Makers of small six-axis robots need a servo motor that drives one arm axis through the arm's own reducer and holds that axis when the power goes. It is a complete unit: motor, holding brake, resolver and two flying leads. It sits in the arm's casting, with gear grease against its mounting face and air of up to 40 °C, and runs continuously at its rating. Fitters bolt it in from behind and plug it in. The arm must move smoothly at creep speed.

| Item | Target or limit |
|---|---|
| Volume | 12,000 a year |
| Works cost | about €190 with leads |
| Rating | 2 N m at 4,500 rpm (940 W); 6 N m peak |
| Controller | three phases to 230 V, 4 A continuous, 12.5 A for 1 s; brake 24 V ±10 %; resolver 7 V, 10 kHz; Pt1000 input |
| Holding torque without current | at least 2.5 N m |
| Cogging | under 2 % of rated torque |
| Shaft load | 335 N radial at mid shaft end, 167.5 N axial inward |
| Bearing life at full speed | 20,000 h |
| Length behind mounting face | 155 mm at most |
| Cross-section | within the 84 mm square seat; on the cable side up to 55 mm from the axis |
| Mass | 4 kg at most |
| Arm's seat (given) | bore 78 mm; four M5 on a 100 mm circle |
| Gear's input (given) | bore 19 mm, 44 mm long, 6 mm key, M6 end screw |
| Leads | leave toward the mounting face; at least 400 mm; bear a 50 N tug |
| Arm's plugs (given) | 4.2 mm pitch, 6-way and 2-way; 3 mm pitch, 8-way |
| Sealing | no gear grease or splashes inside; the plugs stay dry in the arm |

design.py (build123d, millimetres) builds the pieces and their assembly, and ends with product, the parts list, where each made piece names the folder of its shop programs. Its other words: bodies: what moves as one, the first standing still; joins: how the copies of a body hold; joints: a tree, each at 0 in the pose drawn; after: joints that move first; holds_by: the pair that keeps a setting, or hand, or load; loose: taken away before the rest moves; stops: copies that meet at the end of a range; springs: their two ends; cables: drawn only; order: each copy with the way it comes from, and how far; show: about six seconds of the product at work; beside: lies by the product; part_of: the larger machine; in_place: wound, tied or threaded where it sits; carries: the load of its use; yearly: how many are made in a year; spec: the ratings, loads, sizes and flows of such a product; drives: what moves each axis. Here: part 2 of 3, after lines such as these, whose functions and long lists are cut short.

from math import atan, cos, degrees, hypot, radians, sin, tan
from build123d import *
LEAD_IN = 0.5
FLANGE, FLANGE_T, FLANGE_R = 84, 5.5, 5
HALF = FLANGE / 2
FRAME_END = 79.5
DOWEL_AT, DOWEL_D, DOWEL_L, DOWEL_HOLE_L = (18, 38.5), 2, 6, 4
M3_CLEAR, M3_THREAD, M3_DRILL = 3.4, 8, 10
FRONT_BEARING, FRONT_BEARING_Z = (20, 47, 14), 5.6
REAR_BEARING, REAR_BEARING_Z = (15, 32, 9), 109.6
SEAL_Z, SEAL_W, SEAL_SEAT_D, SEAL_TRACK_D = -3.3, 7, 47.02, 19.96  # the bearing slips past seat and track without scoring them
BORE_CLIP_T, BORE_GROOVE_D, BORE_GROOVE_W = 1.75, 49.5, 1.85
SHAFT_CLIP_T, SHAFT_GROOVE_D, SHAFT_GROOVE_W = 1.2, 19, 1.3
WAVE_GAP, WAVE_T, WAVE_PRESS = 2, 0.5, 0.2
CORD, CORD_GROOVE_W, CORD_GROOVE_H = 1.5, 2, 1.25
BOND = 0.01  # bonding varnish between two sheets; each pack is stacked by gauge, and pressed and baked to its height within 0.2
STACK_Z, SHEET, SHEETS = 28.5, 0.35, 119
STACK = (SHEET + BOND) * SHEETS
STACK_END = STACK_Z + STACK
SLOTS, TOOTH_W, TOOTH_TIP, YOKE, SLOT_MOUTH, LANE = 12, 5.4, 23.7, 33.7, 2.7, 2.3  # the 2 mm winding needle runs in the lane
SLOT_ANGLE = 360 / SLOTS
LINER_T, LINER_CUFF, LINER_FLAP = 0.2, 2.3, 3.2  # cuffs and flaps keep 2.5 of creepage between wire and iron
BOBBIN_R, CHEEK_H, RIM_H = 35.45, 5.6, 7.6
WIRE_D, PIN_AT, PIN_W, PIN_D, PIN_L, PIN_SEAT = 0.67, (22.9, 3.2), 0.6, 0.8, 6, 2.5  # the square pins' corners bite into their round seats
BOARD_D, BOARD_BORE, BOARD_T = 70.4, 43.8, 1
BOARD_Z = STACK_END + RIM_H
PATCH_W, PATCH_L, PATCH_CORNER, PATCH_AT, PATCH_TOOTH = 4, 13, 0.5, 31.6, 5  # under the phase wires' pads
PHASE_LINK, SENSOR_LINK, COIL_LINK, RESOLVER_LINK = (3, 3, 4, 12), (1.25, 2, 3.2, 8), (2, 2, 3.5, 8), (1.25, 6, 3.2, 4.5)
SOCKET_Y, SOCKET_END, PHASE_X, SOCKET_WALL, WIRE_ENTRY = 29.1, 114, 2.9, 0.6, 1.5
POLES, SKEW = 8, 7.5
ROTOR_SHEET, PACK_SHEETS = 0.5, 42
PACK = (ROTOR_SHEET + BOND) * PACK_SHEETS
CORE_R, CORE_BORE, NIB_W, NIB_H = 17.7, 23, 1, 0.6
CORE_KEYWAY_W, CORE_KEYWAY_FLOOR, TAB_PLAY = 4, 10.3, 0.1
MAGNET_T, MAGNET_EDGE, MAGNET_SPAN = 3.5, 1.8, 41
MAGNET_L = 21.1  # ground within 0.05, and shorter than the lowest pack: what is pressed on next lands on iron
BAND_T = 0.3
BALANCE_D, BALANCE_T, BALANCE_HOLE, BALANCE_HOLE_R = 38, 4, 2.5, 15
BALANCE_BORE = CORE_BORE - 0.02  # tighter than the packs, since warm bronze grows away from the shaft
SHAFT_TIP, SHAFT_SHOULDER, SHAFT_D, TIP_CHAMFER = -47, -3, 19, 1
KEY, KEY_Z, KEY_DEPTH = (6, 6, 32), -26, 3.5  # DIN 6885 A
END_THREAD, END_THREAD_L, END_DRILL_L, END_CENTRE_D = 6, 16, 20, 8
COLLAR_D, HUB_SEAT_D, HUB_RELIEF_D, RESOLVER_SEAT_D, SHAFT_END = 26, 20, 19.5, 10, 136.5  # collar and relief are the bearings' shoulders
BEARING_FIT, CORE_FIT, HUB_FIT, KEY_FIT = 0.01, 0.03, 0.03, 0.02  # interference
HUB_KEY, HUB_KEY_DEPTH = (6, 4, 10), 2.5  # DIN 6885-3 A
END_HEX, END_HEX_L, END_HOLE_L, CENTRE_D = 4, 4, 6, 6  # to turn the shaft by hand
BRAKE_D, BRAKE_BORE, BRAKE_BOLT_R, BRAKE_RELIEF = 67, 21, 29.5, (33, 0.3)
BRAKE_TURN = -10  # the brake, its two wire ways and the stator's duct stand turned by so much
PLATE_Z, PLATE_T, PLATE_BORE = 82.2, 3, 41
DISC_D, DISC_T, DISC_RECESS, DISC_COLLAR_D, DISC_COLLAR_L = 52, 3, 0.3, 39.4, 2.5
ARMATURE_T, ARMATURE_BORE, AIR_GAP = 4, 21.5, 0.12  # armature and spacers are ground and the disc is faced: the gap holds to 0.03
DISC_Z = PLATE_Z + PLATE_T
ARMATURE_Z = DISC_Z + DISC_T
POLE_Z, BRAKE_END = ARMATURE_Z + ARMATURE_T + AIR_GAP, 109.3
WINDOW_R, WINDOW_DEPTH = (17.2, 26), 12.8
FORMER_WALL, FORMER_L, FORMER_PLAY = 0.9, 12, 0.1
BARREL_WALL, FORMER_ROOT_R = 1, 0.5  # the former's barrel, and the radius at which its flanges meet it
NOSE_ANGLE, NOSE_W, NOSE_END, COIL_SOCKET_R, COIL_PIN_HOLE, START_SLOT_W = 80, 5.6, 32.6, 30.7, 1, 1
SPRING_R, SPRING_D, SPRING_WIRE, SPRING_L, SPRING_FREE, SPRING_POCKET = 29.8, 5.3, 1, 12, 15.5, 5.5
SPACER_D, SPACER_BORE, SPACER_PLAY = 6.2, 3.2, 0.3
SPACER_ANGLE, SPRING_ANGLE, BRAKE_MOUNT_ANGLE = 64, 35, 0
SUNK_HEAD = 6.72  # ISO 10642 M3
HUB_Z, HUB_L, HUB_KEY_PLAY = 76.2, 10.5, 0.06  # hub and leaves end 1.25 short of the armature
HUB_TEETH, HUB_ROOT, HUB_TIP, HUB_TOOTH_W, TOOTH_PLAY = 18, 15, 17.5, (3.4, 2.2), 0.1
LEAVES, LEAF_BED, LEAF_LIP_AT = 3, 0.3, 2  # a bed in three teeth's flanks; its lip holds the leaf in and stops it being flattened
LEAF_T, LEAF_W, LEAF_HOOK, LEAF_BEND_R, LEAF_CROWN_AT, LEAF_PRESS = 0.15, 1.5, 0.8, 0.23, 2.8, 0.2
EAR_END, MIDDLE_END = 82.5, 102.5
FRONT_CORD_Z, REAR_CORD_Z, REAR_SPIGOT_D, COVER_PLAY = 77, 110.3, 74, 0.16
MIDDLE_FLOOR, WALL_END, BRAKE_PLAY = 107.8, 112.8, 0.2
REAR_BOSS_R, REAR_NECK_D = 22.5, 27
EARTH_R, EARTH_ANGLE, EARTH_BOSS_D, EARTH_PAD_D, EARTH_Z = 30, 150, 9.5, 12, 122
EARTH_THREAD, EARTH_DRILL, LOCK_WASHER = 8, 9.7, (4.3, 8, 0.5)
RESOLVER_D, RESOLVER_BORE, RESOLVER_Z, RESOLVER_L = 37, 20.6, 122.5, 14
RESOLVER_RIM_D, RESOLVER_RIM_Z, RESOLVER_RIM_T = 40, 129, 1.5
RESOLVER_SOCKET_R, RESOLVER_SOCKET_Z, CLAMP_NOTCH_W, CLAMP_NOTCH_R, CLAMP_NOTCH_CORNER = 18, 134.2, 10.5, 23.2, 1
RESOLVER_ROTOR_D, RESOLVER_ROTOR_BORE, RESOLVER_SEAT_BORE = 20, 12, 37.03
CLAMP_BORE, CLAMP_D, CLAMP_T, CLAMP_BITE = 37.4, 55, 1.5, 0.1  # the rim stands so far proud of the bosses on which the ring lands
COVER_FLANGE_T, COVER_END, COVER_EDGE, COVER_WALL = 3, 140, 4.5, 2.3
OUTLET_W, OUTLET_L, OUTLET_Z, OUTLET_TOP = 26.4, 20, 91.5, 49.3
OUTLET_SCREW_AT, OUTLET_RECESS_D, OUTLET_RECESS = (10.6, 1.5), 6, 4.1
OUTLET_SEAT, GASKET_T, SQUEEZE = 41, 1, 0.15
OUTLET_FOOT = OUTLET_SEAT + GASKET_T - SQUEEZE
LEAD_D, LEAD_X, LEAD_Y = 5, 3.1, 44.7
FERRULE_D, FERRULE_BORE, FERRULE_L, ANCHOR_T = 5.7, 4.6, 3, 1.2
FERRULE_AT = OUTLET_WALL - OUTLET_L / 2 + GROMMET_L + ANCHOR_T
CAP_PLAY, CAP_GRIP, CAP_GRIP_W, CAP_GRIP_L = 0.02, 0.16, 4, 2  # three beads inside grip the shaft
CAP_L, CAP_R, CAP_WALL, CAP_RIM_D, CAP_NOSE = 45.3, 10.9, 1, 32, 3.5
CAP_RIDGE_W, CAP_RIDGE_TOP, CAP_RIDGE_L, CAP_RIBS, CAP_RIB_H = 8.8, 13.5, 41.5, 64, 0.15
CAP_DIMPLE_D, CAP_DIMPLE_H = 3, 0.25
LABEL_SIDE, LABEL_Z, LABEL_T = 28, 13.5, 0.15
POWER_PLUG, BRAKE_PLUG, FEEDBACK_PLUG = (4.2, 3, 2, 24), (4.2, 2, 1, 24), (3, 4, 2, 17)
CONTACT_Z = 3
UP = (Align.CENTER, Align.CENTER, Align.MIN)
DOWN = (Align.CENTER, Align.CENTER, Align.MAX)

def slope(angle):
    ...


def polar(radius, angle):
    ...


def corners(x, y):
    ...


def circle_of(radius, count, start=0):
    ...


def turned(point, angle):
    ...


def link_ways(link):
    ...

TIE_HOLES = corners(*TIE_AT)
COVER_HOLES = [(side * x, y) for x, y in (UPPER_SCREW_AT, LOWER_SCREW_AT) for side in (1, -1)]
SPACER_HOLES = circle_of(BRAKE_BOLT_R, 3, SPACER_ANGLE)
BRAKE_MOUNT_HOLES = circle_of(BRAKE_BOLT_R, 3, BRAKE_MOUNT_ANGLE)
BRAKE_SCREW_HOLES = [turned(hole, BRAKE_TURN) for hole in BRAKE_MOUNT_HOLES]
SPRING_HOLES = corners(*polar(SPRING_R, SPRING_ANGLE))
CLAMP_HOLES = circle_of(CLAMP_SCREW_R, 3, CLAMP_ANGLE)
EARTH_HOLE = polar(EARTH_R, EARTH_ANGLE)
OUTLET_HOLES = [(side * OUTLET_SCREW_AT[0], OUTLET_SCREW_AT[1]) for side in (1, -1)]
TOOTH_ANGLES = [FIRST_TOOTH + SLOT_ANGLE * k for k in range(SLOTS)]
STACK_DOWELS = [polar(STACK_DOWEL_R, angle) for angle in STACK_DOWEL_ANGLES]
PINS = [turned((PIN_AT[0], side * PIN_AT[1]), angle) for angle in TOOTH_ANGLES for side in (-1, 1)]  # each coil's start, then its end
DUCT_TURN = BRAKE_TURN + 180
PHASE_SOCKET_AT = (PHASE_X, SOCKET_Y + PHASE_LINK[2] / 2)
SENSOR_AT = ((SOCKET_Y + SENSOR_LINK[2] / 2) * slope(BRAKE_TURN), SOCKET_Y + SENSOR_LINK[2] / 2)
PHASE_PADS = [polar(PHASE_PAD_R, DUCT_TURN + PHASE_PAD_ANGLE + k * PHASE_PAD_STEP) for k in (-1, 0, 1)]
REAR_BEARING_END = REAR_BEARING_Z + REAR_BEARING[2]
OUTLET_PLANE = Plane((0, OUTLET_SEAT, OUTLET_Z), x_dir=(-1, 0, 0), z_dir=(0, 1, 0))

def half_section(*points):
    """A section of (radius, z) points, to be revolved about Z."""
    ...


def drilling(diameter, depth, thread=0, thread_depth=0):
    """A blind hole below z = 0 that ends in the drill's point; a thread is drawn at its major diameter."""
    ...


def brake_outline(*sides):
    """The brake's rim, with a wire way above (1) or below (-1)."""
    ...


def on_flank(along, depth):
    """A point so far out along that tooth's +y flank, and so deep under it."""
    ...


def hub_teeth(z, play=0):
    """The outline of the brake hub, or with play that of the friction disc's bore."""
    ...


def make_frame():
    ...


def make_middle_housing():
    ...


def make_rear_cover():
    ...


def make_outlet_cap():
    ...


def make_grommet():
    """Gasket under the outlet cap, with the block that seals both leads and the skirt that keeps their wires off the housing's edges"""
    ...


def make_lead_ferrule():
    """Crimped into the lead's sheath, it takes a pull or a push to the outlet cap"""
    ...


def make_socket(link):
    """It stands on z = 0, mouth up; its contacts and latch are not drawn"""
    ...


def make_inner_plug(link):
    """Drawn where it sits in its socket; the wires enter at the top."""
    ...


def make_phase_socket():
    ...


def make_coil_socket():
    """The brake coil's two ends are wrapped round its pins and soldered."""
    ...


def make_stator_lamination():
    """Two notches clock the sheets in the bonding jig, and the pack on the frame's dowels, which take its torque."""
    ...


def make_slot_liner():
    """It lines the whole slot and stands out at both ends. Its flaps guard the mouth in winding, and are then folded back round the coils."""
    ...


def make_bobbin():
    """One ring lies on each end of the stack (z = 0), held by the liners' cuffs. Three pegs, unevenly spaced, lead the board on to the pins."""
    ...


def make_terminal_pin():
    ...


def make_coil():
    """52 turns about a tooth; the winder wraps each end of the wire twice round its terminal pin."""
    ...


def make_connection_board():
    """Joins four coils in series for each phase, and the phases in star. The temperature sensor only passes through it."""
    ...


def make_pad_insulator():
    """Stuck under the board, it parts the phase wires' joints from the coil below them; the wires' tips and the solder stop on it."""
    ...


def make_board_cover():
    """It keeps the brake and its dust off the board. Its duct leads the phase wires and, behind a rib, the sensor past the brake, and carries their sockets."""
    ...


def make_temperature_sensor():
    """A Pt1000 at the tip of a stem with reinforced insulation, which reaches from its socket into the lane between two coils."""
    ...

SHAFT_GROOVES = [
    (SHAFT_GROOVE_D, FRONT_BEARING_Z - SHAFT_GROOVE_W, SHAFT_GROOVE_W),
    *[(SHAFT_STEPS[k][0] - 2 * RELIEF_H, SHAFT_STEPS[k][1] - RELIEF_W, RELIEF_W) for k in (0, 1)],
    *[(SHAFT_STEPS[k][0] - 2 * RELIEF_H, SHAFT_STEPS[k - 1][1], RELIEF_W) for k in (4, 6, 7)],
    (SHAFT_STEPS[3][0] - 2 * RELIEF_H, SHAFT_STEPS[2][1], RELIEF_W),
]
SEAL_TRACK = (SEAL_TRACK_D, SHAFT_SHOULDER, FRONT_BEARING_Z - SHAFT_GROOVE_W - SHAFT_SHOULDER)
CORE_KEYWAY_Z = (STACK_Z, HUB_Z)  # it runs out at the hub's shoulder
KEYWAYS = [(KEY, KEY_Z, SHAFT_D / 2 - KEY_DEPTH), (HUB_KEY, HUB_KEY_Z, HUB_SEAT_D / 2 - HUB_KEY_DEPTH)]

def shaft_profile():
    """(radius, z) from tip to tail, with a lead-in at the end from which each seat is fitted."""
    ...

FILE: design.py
def make_shaft():
    with BuildPart() as shaft:
        revolve(half_section((0, SHAFT_TIP), *shaft_profile(), (0, SHAFT_END)), Axis.Z)
        for d, z, width in (*SHAFT_GROOVES, SEAL_TRACK):
            revolve(half_section((d / 2, z), (COLLAR_D, z), (COLLAR_D, z + width), (d / 2, z + width)), Axis.Z, mode=Mode.SUBTRACT)
        for (width, height, length), z, floor in KEYWAYS:
            with BuildSketch(Plane((0, floor, z), x_dir=(0, 0, 1), z_dir=(0, 1, 0))):
                SlotOverall(length, width - KEY_FIT)
            extrude(amount=height, mode=Mode.SUBTRACT)
        with BuildSketch(Plane((0, CORE_KEYWAY_FLOOR, sum(CORE_KEYWAY_Z) / 2), x_dir=(0, 0, 1), z_dir=(0, 1, 0))):
            SlotCenterToCenter(CORE_KEYWAY_Z[1] - CORE_KEYWAY_Z[0], CORE_KEYWAY_W)
        extrude(amount=CORE_KEYWAY_W, mode=Mode.SUBTRACT)
        with Locations(Pos(0, 0, SHAFT_TIP) * Rot(180, 0, 0)):
            add(drilling(5, END_DRILL_L, END_THREAD, END_THREAD_L), mode=Mode.SUBTRACT)
            Cone(0, END_CENTRE_D / 2, END_CENTRE_D / 2 / slope(30), align=DOWN, mode=Mode.SUBTRACT)
        with Locations((0, 0, SHAFT_END)):
            add(drilling(END_HEX, END_HOLE_L), mode=Mode.SUBTRACT)
            Cone(0, CENTRE_D / 2, CENTRE_D / 2 / slope(30), align=DOWN, mode=Mode.SUBTRACT)
        with BuildSketch(Plane.XY.offset(SHAFT_END)):
            RegularPolygon(END_HEX / 2 + 0.02, 6, major_radius=False)
        extrude(amount=-END_HEX_L, mode=Mode.SUBTRACT)
    return shaft.part


def make_key(size=KEY):
    width, height, length = size
    with BuildPart() as key:
        with BuildSketch():
            SlotOverall(length, width)
        extrude(amount=height)
        chamfer(key.edges().group_by(Axis.Z)[0] + key.edges().group_by(Axis.Z)[-1], 0.25)
    return key.part


def make_hub_key():
    return make_key(HUB_KEY)


def make_rotor_lamination():
    """The nibs space the magnets and the tab keys the sheet to the shaft. They stand half the skew apart, so a pack that is turned over gives the second row"""
    with BuildPart() as lamination:
        with BuildSketch():
            Circle(CORE_R)
            with PolarLocations(CORE_R, POLES, 180 / POLES + SKEW / 2):
                Rectangle(2 * NIB_H, NIB_W)
            Circle(CORE_BORE / 2, mode=Mode.SUBTRACT)
            with Locations((0, CORE_KEYWAY_FLOOR + TAB_PLAY)):
                Rectangle(CORE_KEYWAY_W - TAB_PLAY, 2, align=(Align.CENTER, Align.MIN))
        extrude(amount=ROTOR_SHEET)
    return lamination.part


def make_magnet():
    """A bread-loaf segment: its thin edges smooth the torque"""
    with BuildPart() as magnet:
        with BuildSketch():
            with BuildLine():
                a = MAGNET_SPAN / 2
                seat = ThreePointArc(polar(CORE_R, -a), (CORE_R, 0), polar(CORE_R, a))
                crown = ThreePointArc(polar(CORE_R + MAGNET_EDGE, -a), (CORE_R + MAGNET_T, 0), polar(CORE_R + MAGNET_EDGE, a))
                Line(seat @ 0, crown @ 0)
                Line(seat @ 1, crown @ 1)
            make_face()
        extrude(amount=MAGNET_L)
    return magnet.part


def make_ring(bore, outside, height):
    with BuildPart() as ring:
        with BuildSketch():
            Circle(outside / 2)
            Circle(bore / 2, mode=Mode.SUBTRACT)
        extrude(amount=height)
    return ring.part


def make_magnet_band():
    """The tape runs straight from crown to crown; drawn round"""
    return make_ring(2 * (CORE_R + MAGNET_T), 2 * (CORE_R + MAGNET_T + BAND_T), 2 * PACK)


BALANCE_HOLES = circle_of(BALANCE_HOLE_R, 12)


def make_balance_ring():
    """Its holes take the balancing putty"""
    with BuildPart() as ring:
        add(make_ring(BALANCE_BORE, BALANCE_D, BALANCE_T))
        with Locations(*BALANCE_HOLES):
            Hole(BALANCE_HOLE / 2)
    return ring.part


# ---------------------------------------------------------------- brake


def brake_window():
    """The coil's room in plan, with the slot through the outer pole down which the former's nose slides."""
    with BuildSketch() as window:
        Circle(WINDOW_R[1])
        Rectangle(BRAKE_D, NOSE_W + 2 * FORMER_PLAY, rotation=NOSE_ANGLE, align=(Align.MIN, Align.CENTER))
        Circle(WINDOW_R[0], mode=Mode.SUBTRACT)
    return window.sketch


def brake_body_compact():
    """The magnet body as pressed; its pole face is z = 0."""
    height, r, c = BRAKE_END - POLE_Z, BRAKE_D / 2, LEAD_IN
    relief, deep = BRAKE_RELIEF[0] / 2, BRAKE_RELIEF[1]  # clears the bearing
    with BuildPart() as compact:
        revolve(half_section(
            (BRAKE_BORE / 2, 0), (r, 0), (r, height - c), (r - 0.2, height - c), (r - 0.2 - c, height), (relief + 0.3, height),
            (relief, height - deep), (BRAKE_BORE / 2, height - deep)), Axis.Z)
        extrude(brake_outline(1, -1), height, mode=Mode.INTERSECT)
        extrude(brake_window(), WINDOW_DEPTH, mode=Mode.SUBTRACT)
    return compact.part


def make_brake_body():
    with BuildPart() as body:
        add(brake_body_compact())
        with Locations(*SPRING_HOLES):
            Cylinder(SPRING_POCKET / 2, SPRING_L - AIR_GAP, align=UP, mode=Mode.SUBTRACT)
        with Locations(*[Pos(x, y) * Rot(180, 0, 0) for x, y in SPACER_HOLES], *[Pos(x, y, BRAKE_END - POLE_Z) for x, y in BRAKE_MOUNT_HOLES]):
            add(drilling(2.5, M3_DRILL, 3, M3_THREAD), mode=Mode.SUBTRACT)
    return body.part


FORMER_R = (WINDOW_R[0] + FORMER_PLAY, WINDOW_R[1] - 2 * FORMER_PLAY)
FORMER_Z = POLE_Z + WINDOW_DEPTH - FORMER_L
WINDING_R, FORMER_MOUTH_R = FORMER_R[0] + BARREL_WALL, FORMER_ROOT_R + BARREL_WALL


def start_slot():
    """The start of the coil's wire comes out along it, behind the winding."""
    start, end = WINDING_R + FORMER_ROOT_R + 0.2, WINDOW_R[1] + 0.2
    with BuildPart() as slot:
        with Locations((0, start, FORMER_L)):
            Box(START_SLOT_W, end - start, FORMER_WALL + 0.15, align=(Align.CENTER, Align.MIN, Align.MAX))
    return slot.part


def make_coil_former():
    """The nose (along +y) carries the coil's socket."""
    (bore, rim), w = FORMER_R, FORMER_WALL
    with BuildPart() as former:
        with BuildSketch(Plane.XZ) as section:
            Polygon((bore, 0), (rim, 0), (rim, w), (WINDING_R, w + 0.15), (WINDING_R, FORMER_L - w - 0.15), (rim, FORMER_L - w),
                    (rim, FORMER_L), (bore + 0.12, FORMER_L), align=None)
            fillet(section.vertices().sort_by(Axis.X)[2:4], FORMER_ROOT_R)
            fillet(section.vertices().sort_by(Axis.X)[:2], FORMER_MOUTH_R)
        revolve(axis=Axis.Z)
        with BuildSketch(Plane.XY.offset(FORMER_L - w)):
            with Locations((0, rim - 1)):
                Rectangle(NOSE_W, NOSE_END - rim + 1, align=(Align.CENTER, Align.MIN))
            with Locations(*[(x, COIL_SOCKET_R) for x in link_ways(COIL_LINK)]):
                Circle(COIL_PIN_HOLE / 2, mode=Mode.SUBTRACT)
        extrude(amount=w)
        add(start_slot(), mode=Mode.SUBTRACT)
    return former.part


def make_brake_coil():
    rim, w = FORMER_R[1], FORMER_WALL
    with BuildPart() as coil:
        with Locations((0, 0, w + 0.15)):
            add(make_ring(2 * WINDING_R, 2 * rim - 0.6, FORMER_L - 2 * (w + 0.15)))
        fillet(coil.edges().filter_by(GeomType.CIRCLE).sort_by(SortBy.RADIUS)[:2], FORMER_ROOT_R)
    return coil.part


def make_potting():
    """The resin fills the whole window; only its top layer is drawn"""
    return make_ring(2 * WINDOW_R[0], 2 * WINDOW_R[1], WINDOW_DEPTH - FORMER_L - 0.3)


def make_brake_spring():
    return make_ring(SPRING_D - 2 * SPRING_WIRE, SPRING_D, SPRING_L)


def make_armature():
    """Three notches guide it on the spacers and take the braking torque."""
    with BuildPart() as armature:
        with BuildSketch():
            add(brake_outline(-1))
            Circle(ARMATURE_BORE / 2, mode=Mode.SUBTRACT)
            with PolarLocations(BRAKE_BOLT_R + 3, 3, SPACER_ANGLE):
                SlotCenterToCenter(6, SPACER_D + SPACER_PLAY, mode=Mode.SUBTRACT)
        extrude(amount=ARMATURE_T)
    return armature.part


def make_friction_disc(stock=0):
    """stock: what is turned off each face. Its collar reaches through the end plate to the hub; the teeth flare at its mouth, flanks and all."""
    rim, collar, lining, back = DISC_D / 2, DISC_COLLAR_D / 2, PLATE_BORE / 2, DISC_T - DISC_RECESS
    with BuildPart() as disc:
        revolve(half_section(
            (0, -DISC_COLLAR_L), (collar - 0.05, -DISC_COLLAR_L), (collar, -stock), (rim - 0.05, -stock), (rim, DISC_T + stock),
            (lining + stock, DISC_T + stock), (lining - DISC_RECESS, back), (0, back)), Axis.Z)
        loft([hub_teeth(z, TOOTH_PLAY + more) for z, more in ((-DISC_COLLAR_L, LEAD_IN), (0.8 - DISC_COLLAR_L, 0.04), (back, 0))], ruled=True, mode=Mode.SUBTRACT)
    return disc.part


def make_end_plate():
    with BuildPart() as plate:
        extrude(brake_outline(-1), PLATE_T)
        Hole(PLATE_BORE / 2)
        with Locations(*[Pos(x, y) * Rot(180, 0, 0) for x, y in SPACER_HOLES]):
            CounterSinkHole(M3_CLEAR / 2, SUNK_HEAD / 2, counter_sink_angle=90)
    return plate.part


def make_spacer():
    """Its length sets the air gap."""
    return make_ring(SPACER_BORE, SPACER_D, POLE_Z - DISC_Z)


HUB_KEYWAY = HUB_SEAT_D / 2 + 1.6  # DIN 6885-3


def hub_lead_in():
    """The ring that takes the corner off the teeth's rear ends."""
    with BuildPart() as ring:
        revolve(half_section(
            (HUB_TIP - 0.2 - LEAD_IN, HUB_L), (HUB_TIP - 0.2, HUB_L - LEAD_IN), (HUB_TIP + 1, HUB_L - LEAD_IN), (HUB_TIP + 1, HUB_L)), Axis.Z)
    return ring.part


def make_brake_hub():
    with BuildPart() as hub:
        extrude(hub_teeth(0), HUB_L)
        add(hub_lead_in(), mode=Mode.SUBTRACT)
        with BuildSketch():
            Circle(HUB_SEAT_D / 2)
            Rectangle(HUB_KEY[0] + HUB_KEY_PLAY, HUB_KEYWAY, align=(Align.CENTER, Align.MIN))
        extrude(amount=HUB_L, mode=Mode.SUBTRACT)
    return hub.part


def leaf_path():
    """The corners of the leaf's centre line: x runs forward from the hub's rear face, y up from the bed."""
    rear, front, foot = -0.75 * LEAF_T, HUB_L + 0.75 * LEAF_T, 0.8 * LEAF_T
    crown = LEAF_BED + 2 * TOOTH_PLAY + LEAF_PRESS - LEAF_T / 2
    return [(rear, -LEAF_HOOK), (rear, foot), (LEAF_CROWN_AT, crown), (front, foot), (front, -LEAF_HOOK)]


def make_leaf_spring():
    """Two hooks lie over a tooth's ends; the crown, drawn free, turns the disc against the teeth's other flanks."""
    with BuildPart() as leaf:
        with BuildLine() as path:
            FilletPolyline(*leaf_path(), radius=LEAF_BEND_R)
        with BuildSketch(Plane.XZ.offset(LEAF_HOOK)):
            with Locations((leaf_path()[0][0], 0)):
                Rectangle(LEAF_T, LEAF_W)
        sweep(path=path.wire())
    return leaf.part


# ---------------------------------------------------------------- resolver


RESOLVER_SOCKET = Plane((RESOLVER_SOCKET_R, 0, RESOLVER_SOCKET_Z - RESOLVER_Z), x_dir=(0, 1, 0), z_dir=(1, 0, 0)).location


def make_resolver_stator():
    r, rim, z = RESOLVER_D / 2, RESOLVER_RIM_D / 2, RESOLVER_RIM_Z - RESOLVER_Z
    with BuildPart() as stator:
        revolve(half_section(
            (RESOLVER_BORE / 2, 0), (r - LEAD_IN, 0), (r, LEAD_IN), (r, z), (rim, z), (rim, z + RESOLVER_RIM_T), (r, z + RESOLVER_RIM_T),
            (r, RESOLVER_L), (RESOLVER_BORE / 2, RESOLVER_L)), Axis.Z)
        add(RESOLVER_SOCKET * make_socket(RESOLVER_LINK))
    return stator.part


def make_resolver_rotor():
    return make_ring(RESOLVER_ROTOR_BORE, RESOLVER_ROTOR_D, RESOLVER_L)


def make_tolerance_ring():
    with BuildPart() as ring:
        with BuildSketch():
            Circle(RESOLVER_SEAT_D / 2 + 0.3)
            with PolarLocations(RESOLVER_ROTOR_BORE / 2 - 0.88, 12):
                Circle(0.9)
            Circle(RESOLVER_SEAT_D / 2 - 0.01, mode=Mode.SUBTRACT)
        extrude(amount=10)
    return ring.part


def make_clamp_ring():
    """Its notch passes over the resolver's socket."""
    with BuildPart() as ring:
        add(make_ring(CLAMP_BORE, CLAMP_D, CLAMP_T))
        with BuildSketch():
            RectangleRounded(CLAMP_NOTCH_R, CLAMP_NOTCH_W, CLAMP_NOTCH_CORNER, align=(Align.MIN, Align.CENTER))
        extrude(amount=CLAMP_T, mode=Mode.SUBTRACT)
        with Locations(*CLAMP_HOLES):
            Hole(M3_CLEAR / 2)
    return ring.part


# ---------------------------------------------------------------- shipping cap and label


def shaft_cap_room():
    """The inside of the cap."""
    depth, foot = SHAFT_SHOULDER - SHAFT_TIP + 0.2, SHAFT_D / 2 + CAP_PLAY
    with BuildPart() as room:
        revolve(half_section((0, 0), (CAP_R - CAP_WALL, 0), (foot, depth - TIP_CHAMFER), (foot - TIP_CHAMFER, depth), (0, depth)), Axis.Z)
        crest, start, end = SHAFT_D / 2 - CAP_GRIP, (depth - CAP_GRIP_L) / 2, (depth + CAP_GRIP_L) / 2
        bead = half_section((crest, start), (crest, end), (CAP_R - LEAD_IN, end + 2), (CAP_R - LEAD_IN, start - 2))
        span = degrees(CAP_GRIP_W / crest)
        for angle in (30, 150, 270):
            revolve(Rot(0, 0, angle - span / 2) * bead, Axis.Z, span, mode=Mode.SUBTRACT)
        with BuildSketch():
            Rectangle(CAP_RIDGE_W - 2 * CAP_WALL + 0.1, CAP_RIDGE_TOP - CAP_WALL, align=(Align.CENTER, Align.MIN))
        ridge = extrude(amount=CAP_RIDGE_L - CAP_WALL, taper=0.5, mode=Mode.PRIVATE)
        add(ridge.fillet(2, ridge.edges().group_by(Axis.Z)[-1].sort_by(Axis.X)[::3]))
    return room.part


def make_shaft_cap():
    neck = CAP_L - CAP_NOSE
    neck_r = CAP_R - neck * slope(0.55)
    with BuildPart() as ridge:
        with BuildSketch():
            Rectangle(CAP_RIDGE_W, CAP_RIDGE_TOP, align=(Align.CENTER, Align.MIN))
        extrude(amount=CAP_RIDGE_L, taper=0.5)
        fillet(ridge.edges().group_by(Axis.Z)[-1].sort_by(Axis.X)[::3], 3)
        fillet(ridge.faces().sort_by(Axis.Y)[-1].edges().filter_by(lambda e: e.center().Z > 1), 0.6)
    with BuildPart() as cap:
        for z, r in ((0, CAP_R), (neck, neck_r)):  # the fine grip ribs
            with BuildSketch(Plane.XY.offset(z)):
                Polygon(*[polar(r * (1 + k % 2 * CAP_RIB_H / CAP_R), 180 * k / CAP_RIBS) for k in range(2 * CAP_RIBS)], align=None)
        loft(ruled=True)
        with BuildSketch(Plane.XZ) as nose:
            Polygon((0, neck), (neck_r - 0.05, neck), (neck_r - 0.1, CAP_L), (0, CAP_L), align=None)
            fillet(nose.vertices().group_by(Axis.Y)[-1].sort_by(Axis.X)[-1], 2.6)
        revolve(axis=Axis.Z)
        add(ridge.part)
        Cylinder(CAP_RIM_D / 2, CAP_WALL, align=UP)
        add(shaft_cap_room(), mode=Mode.SUBTRACT)
        with Locations((0, 0, CAP_L)):  # the gate's dimple
            Cone(CAP_DIMPLE_D / 2 - 2 * CAP_DIMPLE_H, CAP_DIMPLE_D / 2, CAP_DIMPLE_H, align=DOWN, mode=Mode.SUBTRACT)
    return cap.part


def make_warning_label():
    with BuildPart() as label:
        with BuildSketch() as triangle:
            RegularPolygon(LABEL_SIDE / 2 / cos(radians(30)), 3, rotation=90)
            fillet(triangle.vertices(), 2)
        extrude(amount=LABEL_T)
    return label.part


# ---------------------------------------------------------------- bought parts

HEADS = {"ISO4762": {3: (5.5, 3, 2.5), 4: (7, 4, 3), 5: (8.5, 5, 4), 6: (10, 6, 5), 8: (13, 8, 6)},
         "ISO7380": {3: (5.7, 1.65, 2), 4: (7.6, 2.2, 2.5)}, "ISO7045": {2.5: (5, 2.1, 0)}}


def make_screw(standard, d, length):
    head, height, socket = HEADS[standard][d]
    with BuildPart() as screw:
        Cylinder(head / 2, height, align=UP)
        fillet(screw.edges().sort_by(Axis.Z)[-1], height * (0.1 if standard == "ISO4762" else 0.7))
        Cylinder(d / 2, length, align=DOWN)
        with BuildSketch(Plane.XY.offset(height)):
            if socket:
                RegularPolygon(socket / 2, 6, major_radius=False)
            else:
                Rectangle(d, 0.6)
                Rectangle(0.6, d)
        extrude(amount=-0.55 * height, mode=Mode.SUBTRACT)
    return screw.part


def make_sunk_screw(d, length):
    with BuildPart() as screw:
        revolve(half_section((0, 0), (SUNK_HEAD / 2, 0), (d / 2, (d - SUNK_HEAD) / 2), (d / 2, -length), (0, -length)), Axis.Z)
        with BuildSketch():
            RegularPolygon(1, 6, major_radius=False)
        extrude(amount=-1.1, mode=Mode.SUBTRACT)
    return screw.part


def make_dowel():
    with BuildPart() as dowel:
        Cylinder(DOWEL_D / 2, DOWEL_L, align=UP)
        chamfer(dowel.edges().filter_by(GeomType.CIRCLE), 0.2)
    return dowel.part


def make_bearing_ring(size, inner):
    bore, outside, width = size
    split = bore + 0.32 * (outside - bore)
    return make_ring(bore, split, width) if inner else make_ring(split + 0.2, outside, width)


def make_o_ring(bore):
    with BuildPart() as ring:
        Torus((bore + CORD) / 2, CORD / 2)
    return ring.part


def make_shaft_seal():
    """Its open side faces the gear's grease; the web has five shallow ribs."""
    lip, rim = FRONT_BEARING[0] / 2 - 0.1, FRONT_BEARING[1] / 2 + 0.1
    web = [(21 - 0.6 * k, SEAL_W - 2 - 0.35 * (k % 2)) for k in range(11)]
    with BuildPart() as seal:
        revolve(half_section(
            (rim, SEAL_W), (rim, 0.6), (rim - 0.5, 0), (21.6, 0), *web, (13, SEAL_W - 2), (13, 1.6), (lip + 1, 1.6), (lip, 2.8),
            (lip + 1.3, SEAL_W - 1), (lip + 1.3, SEAL_W)), Axis.Z)
    return seal.part


def make_circlip(groove, width, thickness):
    """width is positive on a shaft, negative in a bore."""
    r = groove / 2
    with BuildPart() as clip:
        with BuildSketch():
            with Locations((0, -width / 4)):
                free_edge = Circle(r + width * 0.75, mode=Mode.PRIVATE)
            seat = Circle(r, mode=Mode.PRIVATE)
            add(free_edge - seat if width > 0 else seat - free_edge)
            eyes = [polar(r + width * 0.55, 90 + side * degrees(3.2 / r)) for side in (1, -1)]
            with Locations(*eyes):
                Circle(abs(width) / 2)
                Circle(abs(width) / 4, mode=Mode.SUBTRACT)
            Rectangle(3.5, groove, align=(Align.CENTER, Align.MIN), mode=Mode.SUBTRACT)
        extrude(amount=thickness)
    return clip.part


def make_wave_washer():
    """Three waves, 3 high when free and 2 as fitted, press with 90 N; drawn a tenth into each face"""
    swing = (WAVE_GAP + WAVE_PRESS - WAVE_T) / 2
    rims = [Edge.make_spline([Vector(*polar(r, a), swing * (1 + cos(radians(3 * a)))) for a in range(0, 360, 15)], periodic=True)
            for r in (REAR_NECK_D / 2, REAR_BEARING[1] / 2 - 0.3)]
    with BuildPart() as washer:
        add(Solid.extrude(Face.make_surface_from_curves(*rims), (0, 0, WAVE_T)))
    return washer.part


LUG_T, LUG_L = 0.8, 11


def make_earth_lug():
    with BuildPart() as lug:
        with BuildSketch():
            Circle(4)
            Rectangle(LUG_L, 3, align=(Align.MIN, Align.CENTER))
            Circle(2.15, mode=Mode.SUBTRACT)
        extrude(amount=LUG_T)
        with BuildSketch(Plane.YZ.offset(LUG_L)):
            with Locations((0, 1.8)):
                Circle(1.7)
        extrude(amount=-5)
    return lug.part


def plug_ways(plug):
    pitch, columns, rows, _ = plug
    return [((c - (columns - 1) / 2) * pitch, ((rows - 1) / 2 - r) * pitch) for r in range(rows) for c in range(columns)]


def make_plug(plug):
    """A crimp housing; the wires enter at z = 0. Chamfered ways key it, and a ramp takes the socket's latch."""
    pitch, columns, rows, length = plug
    width, height, way = (columns + 0.28) * pitch, (rows + 0.28) * pitch, 0.88 * pitch
    with BuildPart() as housing:
        with BuildSketch():
            RectangleRounded(width, height, 0.4)
        extrude(amount=length)
        Box(width + 1, height + 1, 1, align=UP)
        if plug is FEEDBACK_PLUG:
            with Locations(*corners(width / 2, height / 2)):
                Box(1.4, 1.4, length / 2, align=UP)
        with BuildSketch(Plane.YZ):
            Polygon((-height / 2, length - 2), (-height / 2, length - 5.5), (-height / 2 - 1.3, length - 5.5), align=None)
        extrude(amount=pitch / 3, both=True)
        for k, at in enumerate(plug_ways(plug)):
            with BuildSketch(Plane.XY.offset(length)) as mouth:
                with Locations(at):
                    Rectangle(way, way)
                if k % 3 != 0:
                    chamfer(mouth.vertices().group_by(Axis.Y)[-1], way / 4)
            extrude(amount=-0.4 * length, mode=Mode.SUBTRACT)
        with Locations(*plug_ways(plug)):
            Cylinder(0.36 * pitch, 0.4 * length, align=UP, mode=Mode.SUBTRACT)
            Cylinder(0.2 * pitch, length, align=UP, mode=Mode.SUBTRACT)
    return housing.part


def make_contact(plug):
    pitch, _, _, length = plug
    barrel, shank, pin = 0.28 * pitch, 0.2 * pitch + 0.01, 0.13 * pitch
    with BuildPart() as contact:
        revolve(half_section(
            (0, CONTACT_Z), (barrel, CONTACT_Z), (barrel, 0.4 * length), (shank, 0.4 * length), (shank, 0.6 * length),
            (pin, 0.62 * length), (pin, length - 2), (0, length - 1.3)), Axis.Z)
    return contact.part


def make_cable_tie():
    with BuildPart() as tie:
        with BuildSketch():
            with BuildLine() as bow:
                CenterArc((-140, 0), 140, 0, 50)
            SlotArc(bow.wire(), 1)
        extrude(amount=2.5)
        Box(4, 4.5, 4.5, align=UP)
        with Locations((0, -0.5, 0.9)):
            Box(4, 1.2, 2.7, align=UP, mode=Mode.SUBTRACT)
    return tie.part

def make_grease_sachet():
    with BuildPart() as sachet:
        with BuildSketch():
            RectangleRounded(35, 54, 1)
        extrude(amount=0.4)
        with BuildSketch(Plane.XY.offset(0.4)):
            RectangleRounded(29, 46, 9)
        extrude(amount=2.5, taper=65)
    return sachet.part


# ---------------------------------------------------------------- placing

MOTOR = Plane((0, 0, HALF), x_dir=(-1, 0, 0), z_dir=(0, 1, 0)).location  # the motor lies on a flat, its shaft toward -y
FLIP = Rot(180, 0, 0)
FORWARD, REARWARD, ABOVE = [0, -1, 0], [0, 1, 0], [0, 0, 1]
OUTLET = MOTOR * OUTLET_PLANE.location


def at(z, xy=(0, 0), turn=0):
    return MOTOR * Pos(*xy, z) * Rot(0, 0, turn)


def on_brake(z, xy=(0, 0), turn=0):
    return at(z, turned(xy, BRAKE_TURN), turn + BRAKE_TURN)


def in_duct(xy, link):
    return at(SOCKET_END - link[3], turned(xy, DUCT_TURN), DUCT_TURN)


def spot(x, y, z, place=MOTOR):
    return [round(v, 2) for v in (place * Pos(x, y, z)).position]


def key_place(keyway):
    _, z, floor = keyway
    return MOTOR * Plane((0, floor, z), x_dir=(0, 0, 1), z_dir=(0, 1, 0)).location


def leaf_place(turn):
    """In the bed of a hub tooth, just inside the lip; its z runs outward along the flank."""
    seat = on_flank(LEAF_LIP_AT - LEAF_W / 2 - 0.1, LEAF_BED)
    return at(HUB_Z + HUB_L, turn=turn) * Plane(seat, x_dir=(0, 0, -1), z_dir=on_flank(1, 0) - on_flank(0, 0)).location


def plug_place(rear, ahead, roll):
    across = Vector(ahead).cross(Vector(0, 0, -1))
    return Plane(rear, x_dir=across, z_dir=ahead).location * Rot(0, 0, roll)


def lying(size, x, y, heading):
    d, length = size
    head = HEADS["ISO4762"][d][0]
    tilt = atan((head - d) / 2 / length)
    return Pos(x, y, head / 2 * cos(tilt)) * Rot(0, 0, heading) * Rot(0, -90 + degrees(tilt), 0)


POWER_PLACE = plug_place((128, 223, 53), (-12, 20, 8), 25)
BRAKE_PLACE = plug_place((127.5, 228.5, 41.5), (-15, 18, 8), 25)
FEEDBACK_PLACE = plug_place((104, 199, 4.9), (-14, 7, 0), 0)
POWER_WAYS, BRAKE_WAYS, FEEDBACK_WAYS = plug_ways(POWER_PLUG)[:5], plug_ways(BRAKE_PLUG), plug_ways(FEEDBACK_PLUG)
MAGNET_ROWS = [(STACK_Z, SKEW / 2), (STACK_Z + PACK, -SKEW / 2)]
PACK_PLACES = [at(STACK_Z), at(STACK_Z + 2 * PACK) * Rot(0, 180, 0)]
FORMER_PLACE = on_brake(FORMER_Z, turn=NOSE_ANGLE - 90)
PHASE_LINK_PLACE, SENSOR_LINK_PLACE = in_duct(PHASE_SOCKET_AT, PHASE_LINK), in_duct(SENSOR_AT, SENSOR_LINK)
COIL_LINK_PLACE, RESOLVER_LINK_PLACE = FORMER_PLACE * Pos(0, COIL_SOCKET_R, FORMER_L), at(RESOLVER_Z) * RESOLVER_SOCKET
LEAF_PLACES = [leaf_place(360 * k / LEAVES) for k in range(LEAVES)]
LUG_PLACE = at(EARTH_Z, EARTH_HOLE, EARTH_ANGLE - 100)

KIT_M5, KIT_M6, KIT_M8 = (5, 35), (6, 25), (8, 30)
KIT_M5_AT = [(90, 107, -5), (126, 117, 172), (60, 9, -10), (112, -12, 172)]
KIT_M6_AT = [(140, 122, -85), (150, 84, -80), (84, 42, 10), (120, 57, 175), (122, 131, 165), (158, 42, 200)]
KIT_M8_AT = [(155, 6, -155), (137, 20, -155), (116, 74, 175)]

KIT_TIES_AT = [(166, 62, 1), (171, 75, 3), (176, 68, -1)]
KIT_RING = (69, 76, 1)

# ---------------------------------------------------------------- wiring

PHASE_D, BRAKE_WIRE_D, SIGNAL_D, SHRINK_SLEEVE_D = 1.5, 1.1, 0.8, (7.5, 6)
SLEEVE_Z = OUTLET_Z + FERRULE_AT + FERRULE_L + ANCHOR_T
# Where the leads' wires lie in the way above the brake, and the z at which they come down into it
POWER_LAY, EARTH_LAY = [(x, 29.3, 96.2) for x in (-7.8, -6.1, -4.4)], (-6.6, 31.2, 98)
BRAKE_LAY = [(-8.2, 32.2, 97.8), (-4.9, 32.2, 97.8)]
SIGNAL_LAY = [(0.6 - min(k, 7 - k), 30.2 - 1.2 * (k // 4), 96.4 - 1.2 * (k // 4)) for k in range(8)]
LOOP_R, PHASE_LOOP_Z, SENSOR_LOOP_Z, BRAKE_LOOP_Z = 31.3, 127.5, 123, 121.3  # the wires' slack lies round the boss under the cover
POWER_LEAD = [(3, 64, 89), (2, 44, 91), (3, 24, 91), (8, 7, 89), (16, -10, 85), (25, -25, 80), (37, -38, 74), (52, -48, 65), (70, -52, 57), (92, -49, 48),
              (120, -38, 36), (150, -18, 22), (173, 5, 13), (186, 32, 9), (187, 58, 10), (182, 88, 13), (176, 113, 15), (169, 133, 17), (163, 150, 19)]
POWER_END = [(163, 150, 19), (157, 168, 21), (151, 183, 24), (146, 195, 29)]
FEEDBACK_LEAD = [(-5, 62, 89), (-7, 44, 91), (-7, 25, 90), (-6, 4, 88), (-3, -12, 84), (2, -26, 78), (9, -40, 72), (17, -52, 65), (28, -62, 57), (43, -68, 47),
                 (64, -66, 34), (87, -59, 23), (108, -49, 15), (130, -33, 9), (147, -16, 5), (168, 6, 3), (178, 30, 3), (180, 54, 3), (178, 78, 4), (171, 105, 7),
                 (165, 128, 10), (158, 146, 12), (152, 159, 13)]
FEEDBACK_END = [(152, 159, 13), (144, 173, 14), (135, 185, 13)]


def on_housing(point, way):
    return ["housing", [round(v, 2) for v in point], [round(v, 3) for v in way.normalized()]]


def bent(corners_, radius):
    """A wire along straight runs (in the motor's coordinates), with an arc at each corner."""
    points = [Vector(*spot(*p)) for p in corners_]
    route = [on_housing(points[0], points[1] - points[0])]
    for before, corner, after in zip(points, points[1:], points[2:]):
        come, go = (corner - before).normalized(), (after - corner).normalized()
        half = come.get_angle(go) / 2
        reach, bulge = radius * slope(half), radius / cos(radians(half)) - radius
        route += [on_housing(corner - come * reach, come), on_housing(corner + (go - come).normalized() * bulge, come + go), on_housing(corner + go * reach, go)]
    return route + [on_housing(points[-1], points[-1] - points[-2])]


def flowing(points):
    """A lead that runs smoothly through its points."""
    p = [Vector(*point) for point in points]
    ways = [(b - a).normalized() for a, b in zip(p, p[1:])]
    return [on_housing(point, a + b) for point, a, b in zip(p, ways[:1] + ways, ways + ways[-1:])]


def lead(x, path):
    straight = [on_housing(spot(x, LEAD_Y, z), Vector(FORWARD)) for z in (SLEEVE_Z, FRAME_END - 1)]
    return straight + flowing([spot(x, LEAD_Y, FRAME_END - 1), *path])[1:]


def from_sleeve(x, k, count, lay, end_z):
    """The corners of a wire that leaves its lead, comes down through the outlet, and runs rearward over the brake to end_z."""
    (across, up), way, z = polar(1.3, 360 * k / count), turned(lay[:2], BRAKE_TURN), lay[2]
    return [(x + across, LEAD_Y + up, SLEEVE_Z), (x + across, LEAD_Y + up, z), (*way, z), (*way, end_z)]


def in_motor(place, *point):
    return tuple((MOTOR.inverse() * place * Pos(*point)).position)


def into_plug(place, link, k, reach):
    """The last two corners of a wire that enters an inner plug from so far behind its socket's foot."""
    x = link_ways(link)[k]
    return [in_motor(place, x, 0, reach), in_motor(place, x, 0, 1.5 * link[3] - WIRE_ENTRY)]


def round_boss(r, z, *angles):
    return [(*polar(r, angle), z) for angle in angles]


def to_contact(end, place, way):
    """A wire from a lead's end into its contact."""
    tip, heading, axis = Vector(end[-1]), Vector(end[-1]) - Vector(end[-2]), place.z_axis.direction
    spread = Vector(*spot(*way, 0, place)) - place.position
    return [on_housing(tip + spread * 0.3, heading), on_housing(spot(*way, -1, place), axis), on_housing(spot(*way, CONTACT_Z, place), axis)]


def wiring():
    wires, board = [], BOARD_Z + BOARD_T

    def wire(d, colour, through):
        wires.append({"d": d, "finish": colour + " plastic", "through": through})

    for x, path, end, d in ((-LEAD_X, POWER_LEAD, POWER_END, SHRINK_SLEEVE_D[0]), (LEAD_X, FEEDBACK_LEAD, FEEDBACK_END, SHRINK_SLEEVE_D[1])):
        wire(LEAD_D, "black", lead(x, path))
        wire(d, "black", flowing(end))
    power = ["#8a4b2a", "#1f6fb0", "#8b3f86", "#7fae2c", "black"]  # U, V, W, earth, screen
    signal = ["#d8301f", "#f0f0f0", "#151515", "#d8301f", "#e9b21c", "#1f6fb0", "#e8701a", "#2f8a3c"]  # R1 R2 S1 S3 S2 S4, sensor + and -
    # Inside the motor
    for k, lay in enumerate(POWER_LAY):
        z, foot = PHASE_LOOP_Z + 1.7 * k, SOCKET_END - PHASE_LINK[3]
        wire(PHASE_D, power[k], bent([(*PHASE_PADS[k], board), in_motor(PHASE_LINK_PLACE, link_ways(PHASE_LINK)[2 - k], 0, WIRE_ENTRY)], 0))
        wire(PHASE_D, power[k], bent([*from_sleeve(-LEAD_X, k + 2, 4, lay, z), *round_boss(LOOP_R, z, 130, 162, 194, 224),
                                      *into_plug(PHASE_LINK_PLACE, PHASE_LINK, 2 - k, z - foot)], 4.6))
    lug = [in_motor(LUG_PLACE, x, 0, 1.8) for x in (LUG_L + 6, LUG_L)]
    wire(PHASE_D, power[3], bent([*from_sleeve(-LEAD_X, 1, 4, EARTH_LAY, lug[0][2]), *lug], 4.6))
    for k, lay in enumerate(BRAKE_LAY):
        x, z = link_ways(COIL_LINK)[k], -FORMER_WALL - 0.6
        wire(0.3, "#b87333", bent([in_motor(COIL_LINK_PLACE, x, y, z) for y in (FORMER_R[1] - 0.3 - COIL_SOCKET_R, -PIN_D / 2)], 0))
        z = BRAKE_LOOP_Z + 1.3 * (1 - k)
        wire(BRAKE_WIRE_D, "black", bent([*from_sleeve(-LEAD_X, 3 - 2 * k, 8, lay, z), *into_plug(COIL_LINK_PLACE, COIL_LINK, 1 - k, z - FORMER_Z - FORMER_L)], 3.4))
    for k, lay in enumerate(SIGNAL_LAY[:6]):
        r = LOOP_R + 2 - k
        wire(SIGNAL_D, signal[k], bent([*from_sleeve(LEAD_X, k, 8, lay, RESOLVER_SOCKET_Z), *round_boss(r, RESOLVER_SOCKET_Z, 54, 28),
                                        *into_plug(RESOLVER_LINK_PLACE, RESOLVER_LINK, k, r - RESOLVER_SOCKET_R)], 2.6))
    for k, lay in enumerate(SIGNAL_LAY[6:]):
        z = SENSOR_LOOP_Z + k
        wire(SIGNAL_D, signal[6 + k], bent([*from_sleeve(LEAD_X, 6 + k, 8, lay, z), *round_boss(LOOP_R + 1, z, 62, 30, 0, -30, -60),
                                            *into_plug(SENSOR_LINK_PLACE, SENSOR_LINK, k, z - SOCKET_END + SENSOR_LINK[3])], 2.6))
    # At the plugs
    for colour, way in zip(power, POWER_WAYS):
        wire(PHASE_D, colour, to_contact(POWER_END, POWER_PLACE, way))
    for way in BRAKE_WAYS:
        wire(BRAKE_WIRE_D, "black", to_contact(POWER_END, BRAKE_PLACE, way))
    for colour, way in zip(signal, FEEDBACK_WAYS):
        wire(SIGNAL_D, colour, to_contact(FEEDBACK_END, FEEDBACK_PLACE, way))
    return wires


if __name__ == "__main__":
    stator_sheet, rotor_sheet, bobbin, coil, magnet = make_stator_lamination(), make_rotor_lamination(), make_bobbin(), make_coil(), make_magnet()
    balance_ring, spring, leaf, spacer, tie = make_balance_ring(), make_brake_spring(), make_leaf_spring(), make_spacer(), make_cable_tie()
    m3x10, m3x8, m3x16, m2x8 = make_screw("ISO4762", 3, 10), make_screw("ISO4762", 3, 8), make_sunk_screw(3, 16), make_screw("ISO7045", 2.5, 8)
    button_m3x10, dowel, terminal, ferrule = make_screw("ISO7380", 3, 10), make_dowel(), make_terminal_pin(), make_lead_ferrule()
    kit_m5, kit_m6, kit_m8 = (make_screw("ISO4762", *size) for size in (KIT_M5, KIT_M6, KIT_M8))
    power_contact, signal_contact, liner = make_contact(POWER_PLUG), make_contact(FEEDBACK_PLUG), make_slot_liner()
    assembly = Compound(children=[
        MOTOR * make_frame(),  # Frame-1
        MOTOR * make_middle_housing(),  # Middle housing-1
        MOTOR * make_rear_cover(),  # Rear cover-1
        at(FRAME_END - DOWEL_L / 2, DOWEL_AT) * dowel,  # Dowel-1
        *[at(STACK_Z - DOWEL_L / 2, xy) * dowel for xy in STACK_DOWELS],  # Dowel
        at(FRONT_CORD_Z) * make_o_ring(74),  # Frame O-ring-1
        at(REAR_CORD_Z) * make_o_ring(71),  # Cover O-ring-1
        *[at(EAR_END, xy) * button_m3x10 for xy in TIE_HOLES],  # Housing screw
        *[at(MIDDLE_END + COVER_FLANGE_T, xy) * button_m3x10 for xy in COVER_HOLES],  # Cover screw
        OUTLET * make_grommet(),  # Grommet-1
        *[at(OUTLET_Z + FERRULE_AT, (x, LEAD_Y)) * ferrule for x in (-LEAD_X, LEAD_X)],  # Lead ferrule
        OUTLET * Pos(0, 0, OUTLET_FOOT - OUTLET_SEAT) * make_outlet_cap(),  # Outlet cap-1
        *[OUTLET * Pos(x, y, OUTLET_TOP - OUTLET_RECESS - OUTLET_SEAT) * m2x8 for x, y in OUTLET_HOLES],  # Outlet screw
        *[at(STACK_Z + (SHEET + BOND) * k) * stator_sheet for k in range(SHEETS)],  # Stator lamination
        *[at(STACK_Z + STACK / 2, turn=a + SLOT_ANGLE / 2) * liner for a in TOOTH_ANGLES],  # Slot liner
        at(STACK_Z) * FLIP * bobbin,  # Bobbin-1
        at(STACK_END) * bobbin,  # Bobbin-2
        *[at(STACK_END + CHEEK_H - PIN_SEAT, xy) * terminal for xy in PINS],  # Terminal pin
        *[at(STACK_Z + STACK / 2, turn=a) * coil for a in TOOTH_ANGLES],  # Coil
        at(BOARD_Z) * make_connection_board(),  # Connection board-1
        at(BOARD_Z - LINER_T, turn=TOOTH_ANGLES[PATCH_TOOTH]) * Pos(PATCH_AT, 0) * make_pad_insulator(),  # Pad insulator-1
        at(BOARD_Z + BOARD_T) * make_board_cover(),  # Board cover-1
        PHASE_LINK_PLACE * make_phase_socket(),  # Phase socket-1
        PHASE_LINK_PLACE * make_inner_plug(PHASE_LINK),  # Phase plug-1
        SENSOR_LINK_PLACE * make_temperature_sensor(),  # Temperature sensor-1
        SENSOR_LINK_PLACE * make_inner_plug(SENSOR_LINK),  # Sensor plug-1
        MOTOR * make_shaft(),  # Shaft-1
        key_place(KEYWAYS[0]) * make_key(),  # Shaft key-1
        key_place(KEYWAYS[1]) * make_hub_key(),  # Hub key-1
        *[place * Pos(0, 0, (ROTOR_SHEET + BOND) * k) * rotor_sheet for place in PACK_PLACES for k in range(PACK_SHEETS)],  # Rotor lamination
        *[at(z, turn=skew + 360 * k / POLES) * magnet for z, skew in MAGNET_ROWS for k in range(POLES)],  # Magnet
        at(STACK_Z) * make_magnet_band(),  # Magnet band-1
        *[at(z) * balance_ring for z in (STACK_Z - BALANCE_T, STACK_Z + 2 * PACK)],  # Balance ring
        at(FRONT_BEARING_Z) * make_bearing_ring(FRONT_BEARING, True),  # Front bearing inner ring-1
        at(FRONT_BEARING_Z) * make_bearing_ring(FRONT_BEARING, False),  # Front bearing outer ring-1
        at(REAR_BEARING_Z) * make_bearing_ring(REAR_BEARING, True),  # Rear bearing inner ring-1
        at(REAR_BEARING_Z) * make_bearing_ring(REAR_BEARING, False),  # Rear bearing outer ring-1
        at(FRONT_BEARING_Z - BORE_CLIP_T) * make_circlip(BORE_GROOVE_D, -4.4, BORE_CLIP_T),  # Bore circlip-1
        at(FRONT_BEARING_Z - SHAFT_CLIP_T) * make_circlip(SHAFT_GROOVE_D, 2.6, SHAFT_CLIP_T),  # Shaft circlip-1
        at(REAR_BEARING_END - WAVE_PRESS / 2) * make_wave_washer(),  # Wave washer-1
        at(SEAL_Z) * make_shaft_seal(),  # Shaft seal-1
        at(HUB_Z) * make_brake_hub(),  # Brake hub-1
        *[place * leaf for place in LEAF_PLACES],  # Leaf spring
        at(DISC_Z, turn=degrees(TOOTH_PLAY / HUB_TIP)) * make_friction_disc(),  # Friction disc-1
        on_brake(PLATE_Z) * make_end_plate(),  # End plate-1
        on_brake(ARMATURE_Z) * make_armature(),  # Armature-1
        on_brake(POLE_Z) * make_brake_body(),  # Brake body-1
        FORMER_PLACE * make_coil_former(),  # Coil former-1
        FORMER_PLACE * make_brake_coil(),  # Brake coil-1
        COIL_LINK_PLACE * make_coil_socket(),  # Coil socket-1
        COIL_LINK_PLACE * make_inner_plug(COIL_LINK),  # Coil plug-1
        at(POLE_Z + 0.3) * make_potting(),  # Potting-1
        *[on_brake(POLE_Z - AIR_GAP, xy) * spring for xy in SPRING_HOLES],  # Brake spring
        *[on_brake(DISC_Z, xy) * spacer for xy in SPACER_HOLES],  # Spacer
        *[on_brake(PLATE_Z, xy) * FLIP * m3x16 for xy in SPACER_HOLES],  # End plate screw
        *[at(WALL_END, xy) * m3x10 for xy in BRAKE_SCREW_HOLES],  # Brake screw
        RESOLVER_LINK_PLACE * make_inner_plug(RESOLVER_LINK),  # Resolver plug-1
        at(RESOLVER_Z) * make_resolver_stator(),  # Resolver stator-1
        at(RESOLVER_Z) * make_resolver_rotor(),  # Resolver rotor-1
        at(RESOLVER_Z) * make_tolerance_ring(),  # Tolerance ring-1
        at(RESOLVER_RIM_Z + RESOLVER_RIM_T) * make_clamp_ring(),  # Clamp ring-1
        *[at(RESOLVER_RIM_Z + RESOLVER_RIM_T + CLAMP_T, xy) * m3x8 for xy in CLAMP_HOLES],  # Clamp screw
        LUG_PLACE * make_earth_lug(),  # Earth lug-1
        at(EARTH_Z + LUG_T, EARTH_HOLE) * make_ring(*LOCK_WASHER),  # Lock washer-1
        at(EARTH_Z + LUG_T + LOCK_WASHER[2], EARTH_HOLE) * make_screw("ISO7380", 4, 8),  # Earth screw-1
        at(SHAFT_SHOULDER) * Rot(0, 180, 0) * make_shaft_cap(),  # Shaft cap-1
        Pos(0, LABEL_Z, FLANGE) * make_warning_label(),  # Warning label-1
        POWER_PLACE * make_plug(POWER_PLUG),  # Power plug-1
        BRAKE_PLACE * make_plug(BRAKE_PLUG),  # Brake plug-1
        FEEDBACK_PLACE * make_plug(FEEDBACK_PLUG),  # Feedback plug-1
        *[POWER_PLACE * Pos(x, y) * power_contact for x, y in POWER_WAYS],  # Power contact
        *[BRAKE_PLACE * Pos(x, y) * power_contact for x, y in BRAKE_WAYS],  # Power contact
        *[FEEDBACK_PLACE * Pos(x, y) * signal_contact for x, y in FEEDBACK_WAYS],  # Signal contact
        Pos(7, 197, CORD / 2) * make_o_ring(80),  # Large kit O-ring-1
        Pos(9, 196, CORD / 2) * make_o_ring(72),  # Small kit O-ring-1
        Pos(11, 195) * make_grease_sachet(),  # Grease sachet-1
        Pos(102, 60) * make_ring(*KIT_RING),  # Kit sealing ring-1
        *[lying(KIT_M5, *place) * kit_m5 for place in KIT_M5_AT],  # Kit screw M5
        *[lying(KIT_M6, *place) * kit_m6 for place in KIT_M6_AT],  # Kit screw M6
        *[lying(KIT_M8, *place) * kit_m8 for place in KIT_M8_AT],  # Kit screw M8
        *[Pos(x, y) * Rot(0, 0, turn) * tie for x, y, turn in KIT_TIES_AT],  # Cable tie
    ])


def copies(name, count, first=1):
    return [f"{name}-{k}" for k in range(first, first + count)]


def put(names, way, travel):
    return {"put": [names] if isinstance(names, str) else names, "from": way, "travel": travel}


def made(folder, material, finish, **more):
    return {"folder": folder, "material": material, "finish": finish, **more}


def bought(name, material, finish, grams, **more):
    return {"bought": name, "material": material, "finish": finish, "grams": grams, **more}


def heading(place, sign=-1):
    return [round(sign * v, 4) for v in place.z_axis.direction]


def shift(place, *move):
    return [round(v, 3) for v in (place * Pos(*move)).position - place.position]


STATOR_SHEETS, ROTOR_SHEETS = copies("Stator lamination", SHEETS), copies("Rotor lamination", 2 * PACK_SHEETS)
PACKS = [ROTOR_SHEETS[:PACK_SHEETS], ROTOR_SHEETS[PACK_SHEETS:]]
COILS, MAGNETS, LEAF_SPRINGS = copies("Coil", SLOTS), copies("Magnet", 2 * POLES), copies("Leaf spring", LEAVES)
TERMINALS, LINERS, SPRINGS = copies("Terminal pin", len(PINS)), copies("Slot liner", SLOTS), copies("Brake spring", len(SPRING_HOLES))
LINKS = [("Phase plug-1", "Phase socket-1", PHASE_LINK_PLACE), ("Sensor plug-1", "Temperature sensor-1", SENSOR_LINK_PLACE),
         ("Coil plug-1", "Coil socket-1", COIL_LINK_PLACE), ("Resolver plug-1", "Resolver stator-1", RESOLVER_LINK_PLACE)]
PLUGS = [("Power plug-1", copies("Power contact", 5), POWER_PLACE), ("Brake plug-1", copies("Power contact", 2, 6), BRAKE_PLACE),
         ("Feedback plug-1", copies("Signal contact", 8), FEEDBACK_PLACE)]
KIT = ["Large kit O-ring-1", "Small kit O-ring-1", "Grease sachet-1", "Kit sealing ring-1", *copies("Kit screw M5", len(KIT_M5_AT)),
       *copies("Kit screw M6", len(KIT_M6_AT)), *copies("Kit screw M8", len(KIT_M8_AT)), *copies("Cable tie", len(KIT_TIES_AT))]
BLACK, RESOLVER = "#161618 paint", "frameless brushless resolver size 15, 7 V 10 kHz, with 6-way socket"

product = {
    "name": "Robot-axis servo motor, size 84, with brake and resolver",
    "yearly": 12000,
    "pieces": {
        "Frame": made("frame", "aluminium A380", BLACK),  # flange face, pilot and seats are masked and stay bright; drawn black
        "Middle housing": made("middle_housing", "aluminium A380", BLACK),
        "Rear cover": made("rear_cover", "aluminium A380", BLACK),
        "Outlet cap": made("outlet_cap", "PA6-GF30 V0", "#1c1c1e plastic"),
        "Grommet": made("grommet", "rubber FKM", "black rubber"),
        "Stator lamination": made("stator_lamination", "electrical steel M270-35A", "steel"),
        "Bobbin": made("bobbin", "PPS-GF40", "#e6dfc8 plastic"),
        "Board cover": made("board_cover", "PBT-GF30 V0", "#e6dfc8 plastic"),
        "Connection board": made("connection_board", "FR4", "green plastic"),
        "Shaft": made("shaft", "steel C45", "steel"),
        "Rotor lamination": made("rotor_lamination", "electrical steel M400-50A", "steel"),
        "Balance ring": made("balance_ring", "sintered bronze", "bronze"),
        "Brake body": made("brake_body", "sintered steel", "blackened steel"),  # a soft magnetic iron powder
        "Coil former": made("coil_former", "PBT-GF30 V0", "#2c4fb0 plastic"),
        "Brake spring": made("brake_spring", "spring steel", "steel"),
        "Armature": made("armature", "steel DC01", "blackened steel"),
        "Friction disc": made("friction_disc", "bakelite", "#8a5636 plastic"),  # a resin-bonded brake lining with a static friction of 0.4 or more
        "End plate": made("end_plate", "steel DC01", "blackened steel"),
        "Spacer": made("spacer", "sintered steel", "blackened steel"),
        "Brake hub": made("brake_hub", "sintered steel", "blackened steel"),
        "Leaf spring": made("leaf_spring", "spring steel", "steel", flexible=True),
        "Clamp ring": made("clamp_ring", "steel C45", "zinc steel"),
        "Shaft cap": made("shaft_cap", "LDPE", "#e8cc1e plastic", flexible=True),
        "Coil": bought("enamelled copper winding wire 0.67 mm grade 2 class H, 52 turns", "copper", "copper", 19.5),  # its turns are drawn as one body
        "Slot liner": bought("aramid insulating paper 0.2 mm class H, slot liner", "aramid paper", "#efe6cf plastic", 0.4),
        "Pad insulator": bought("aramid insulating paper 0.2 mm class H, self-adhesive patch 4 x 13", "aramid paper", "#efe6cf plastic", 0.01),
        "Terminal pin": bought("terminal pin 0.6 square x 6, tinned", "phosphor bronze", "tin", 0.02),
        "Brake coil": bought("enamelled copper winding wire 0.25 mm class F, 880 turns, 24 V 13.5 W coil", "copper", "copper", 53),
        "Potting": bought("epoxy potting resin", "epoxy", "#2c4fb0 plastic", 1),
        "Lead ferrule": bought("crimp ferrule for 5 mm cable, 3 long, tinned", "brass C260", "tin", 0.2),
        "Magnet": bought("NdFeB N45SH arc magnet 21.1 x 13.7 x 3.5, nickel plated", "NdFeB", "nickel", 6.4),  # magnetised on the rotor, north and south in turn
        "Magnet band": bought("glass-fibre banding tape 0.3 mm, resin-cured", "glass fibre", "#d9d2a8 plastic", 2.8),
        "Temperature sensor": bought("Pt1000 temperature probe 2.2 mm with reinforced insulation (4 kV) and 2-way socket", "PPS-GF40", "white plastic", 0.5),
        "Phase socket": bought("socket 3 mm 3-way with crimp contacts, 600 V 13 A 125 C", "PA6-GF30 V0", "#202022 plastic", 0.9),
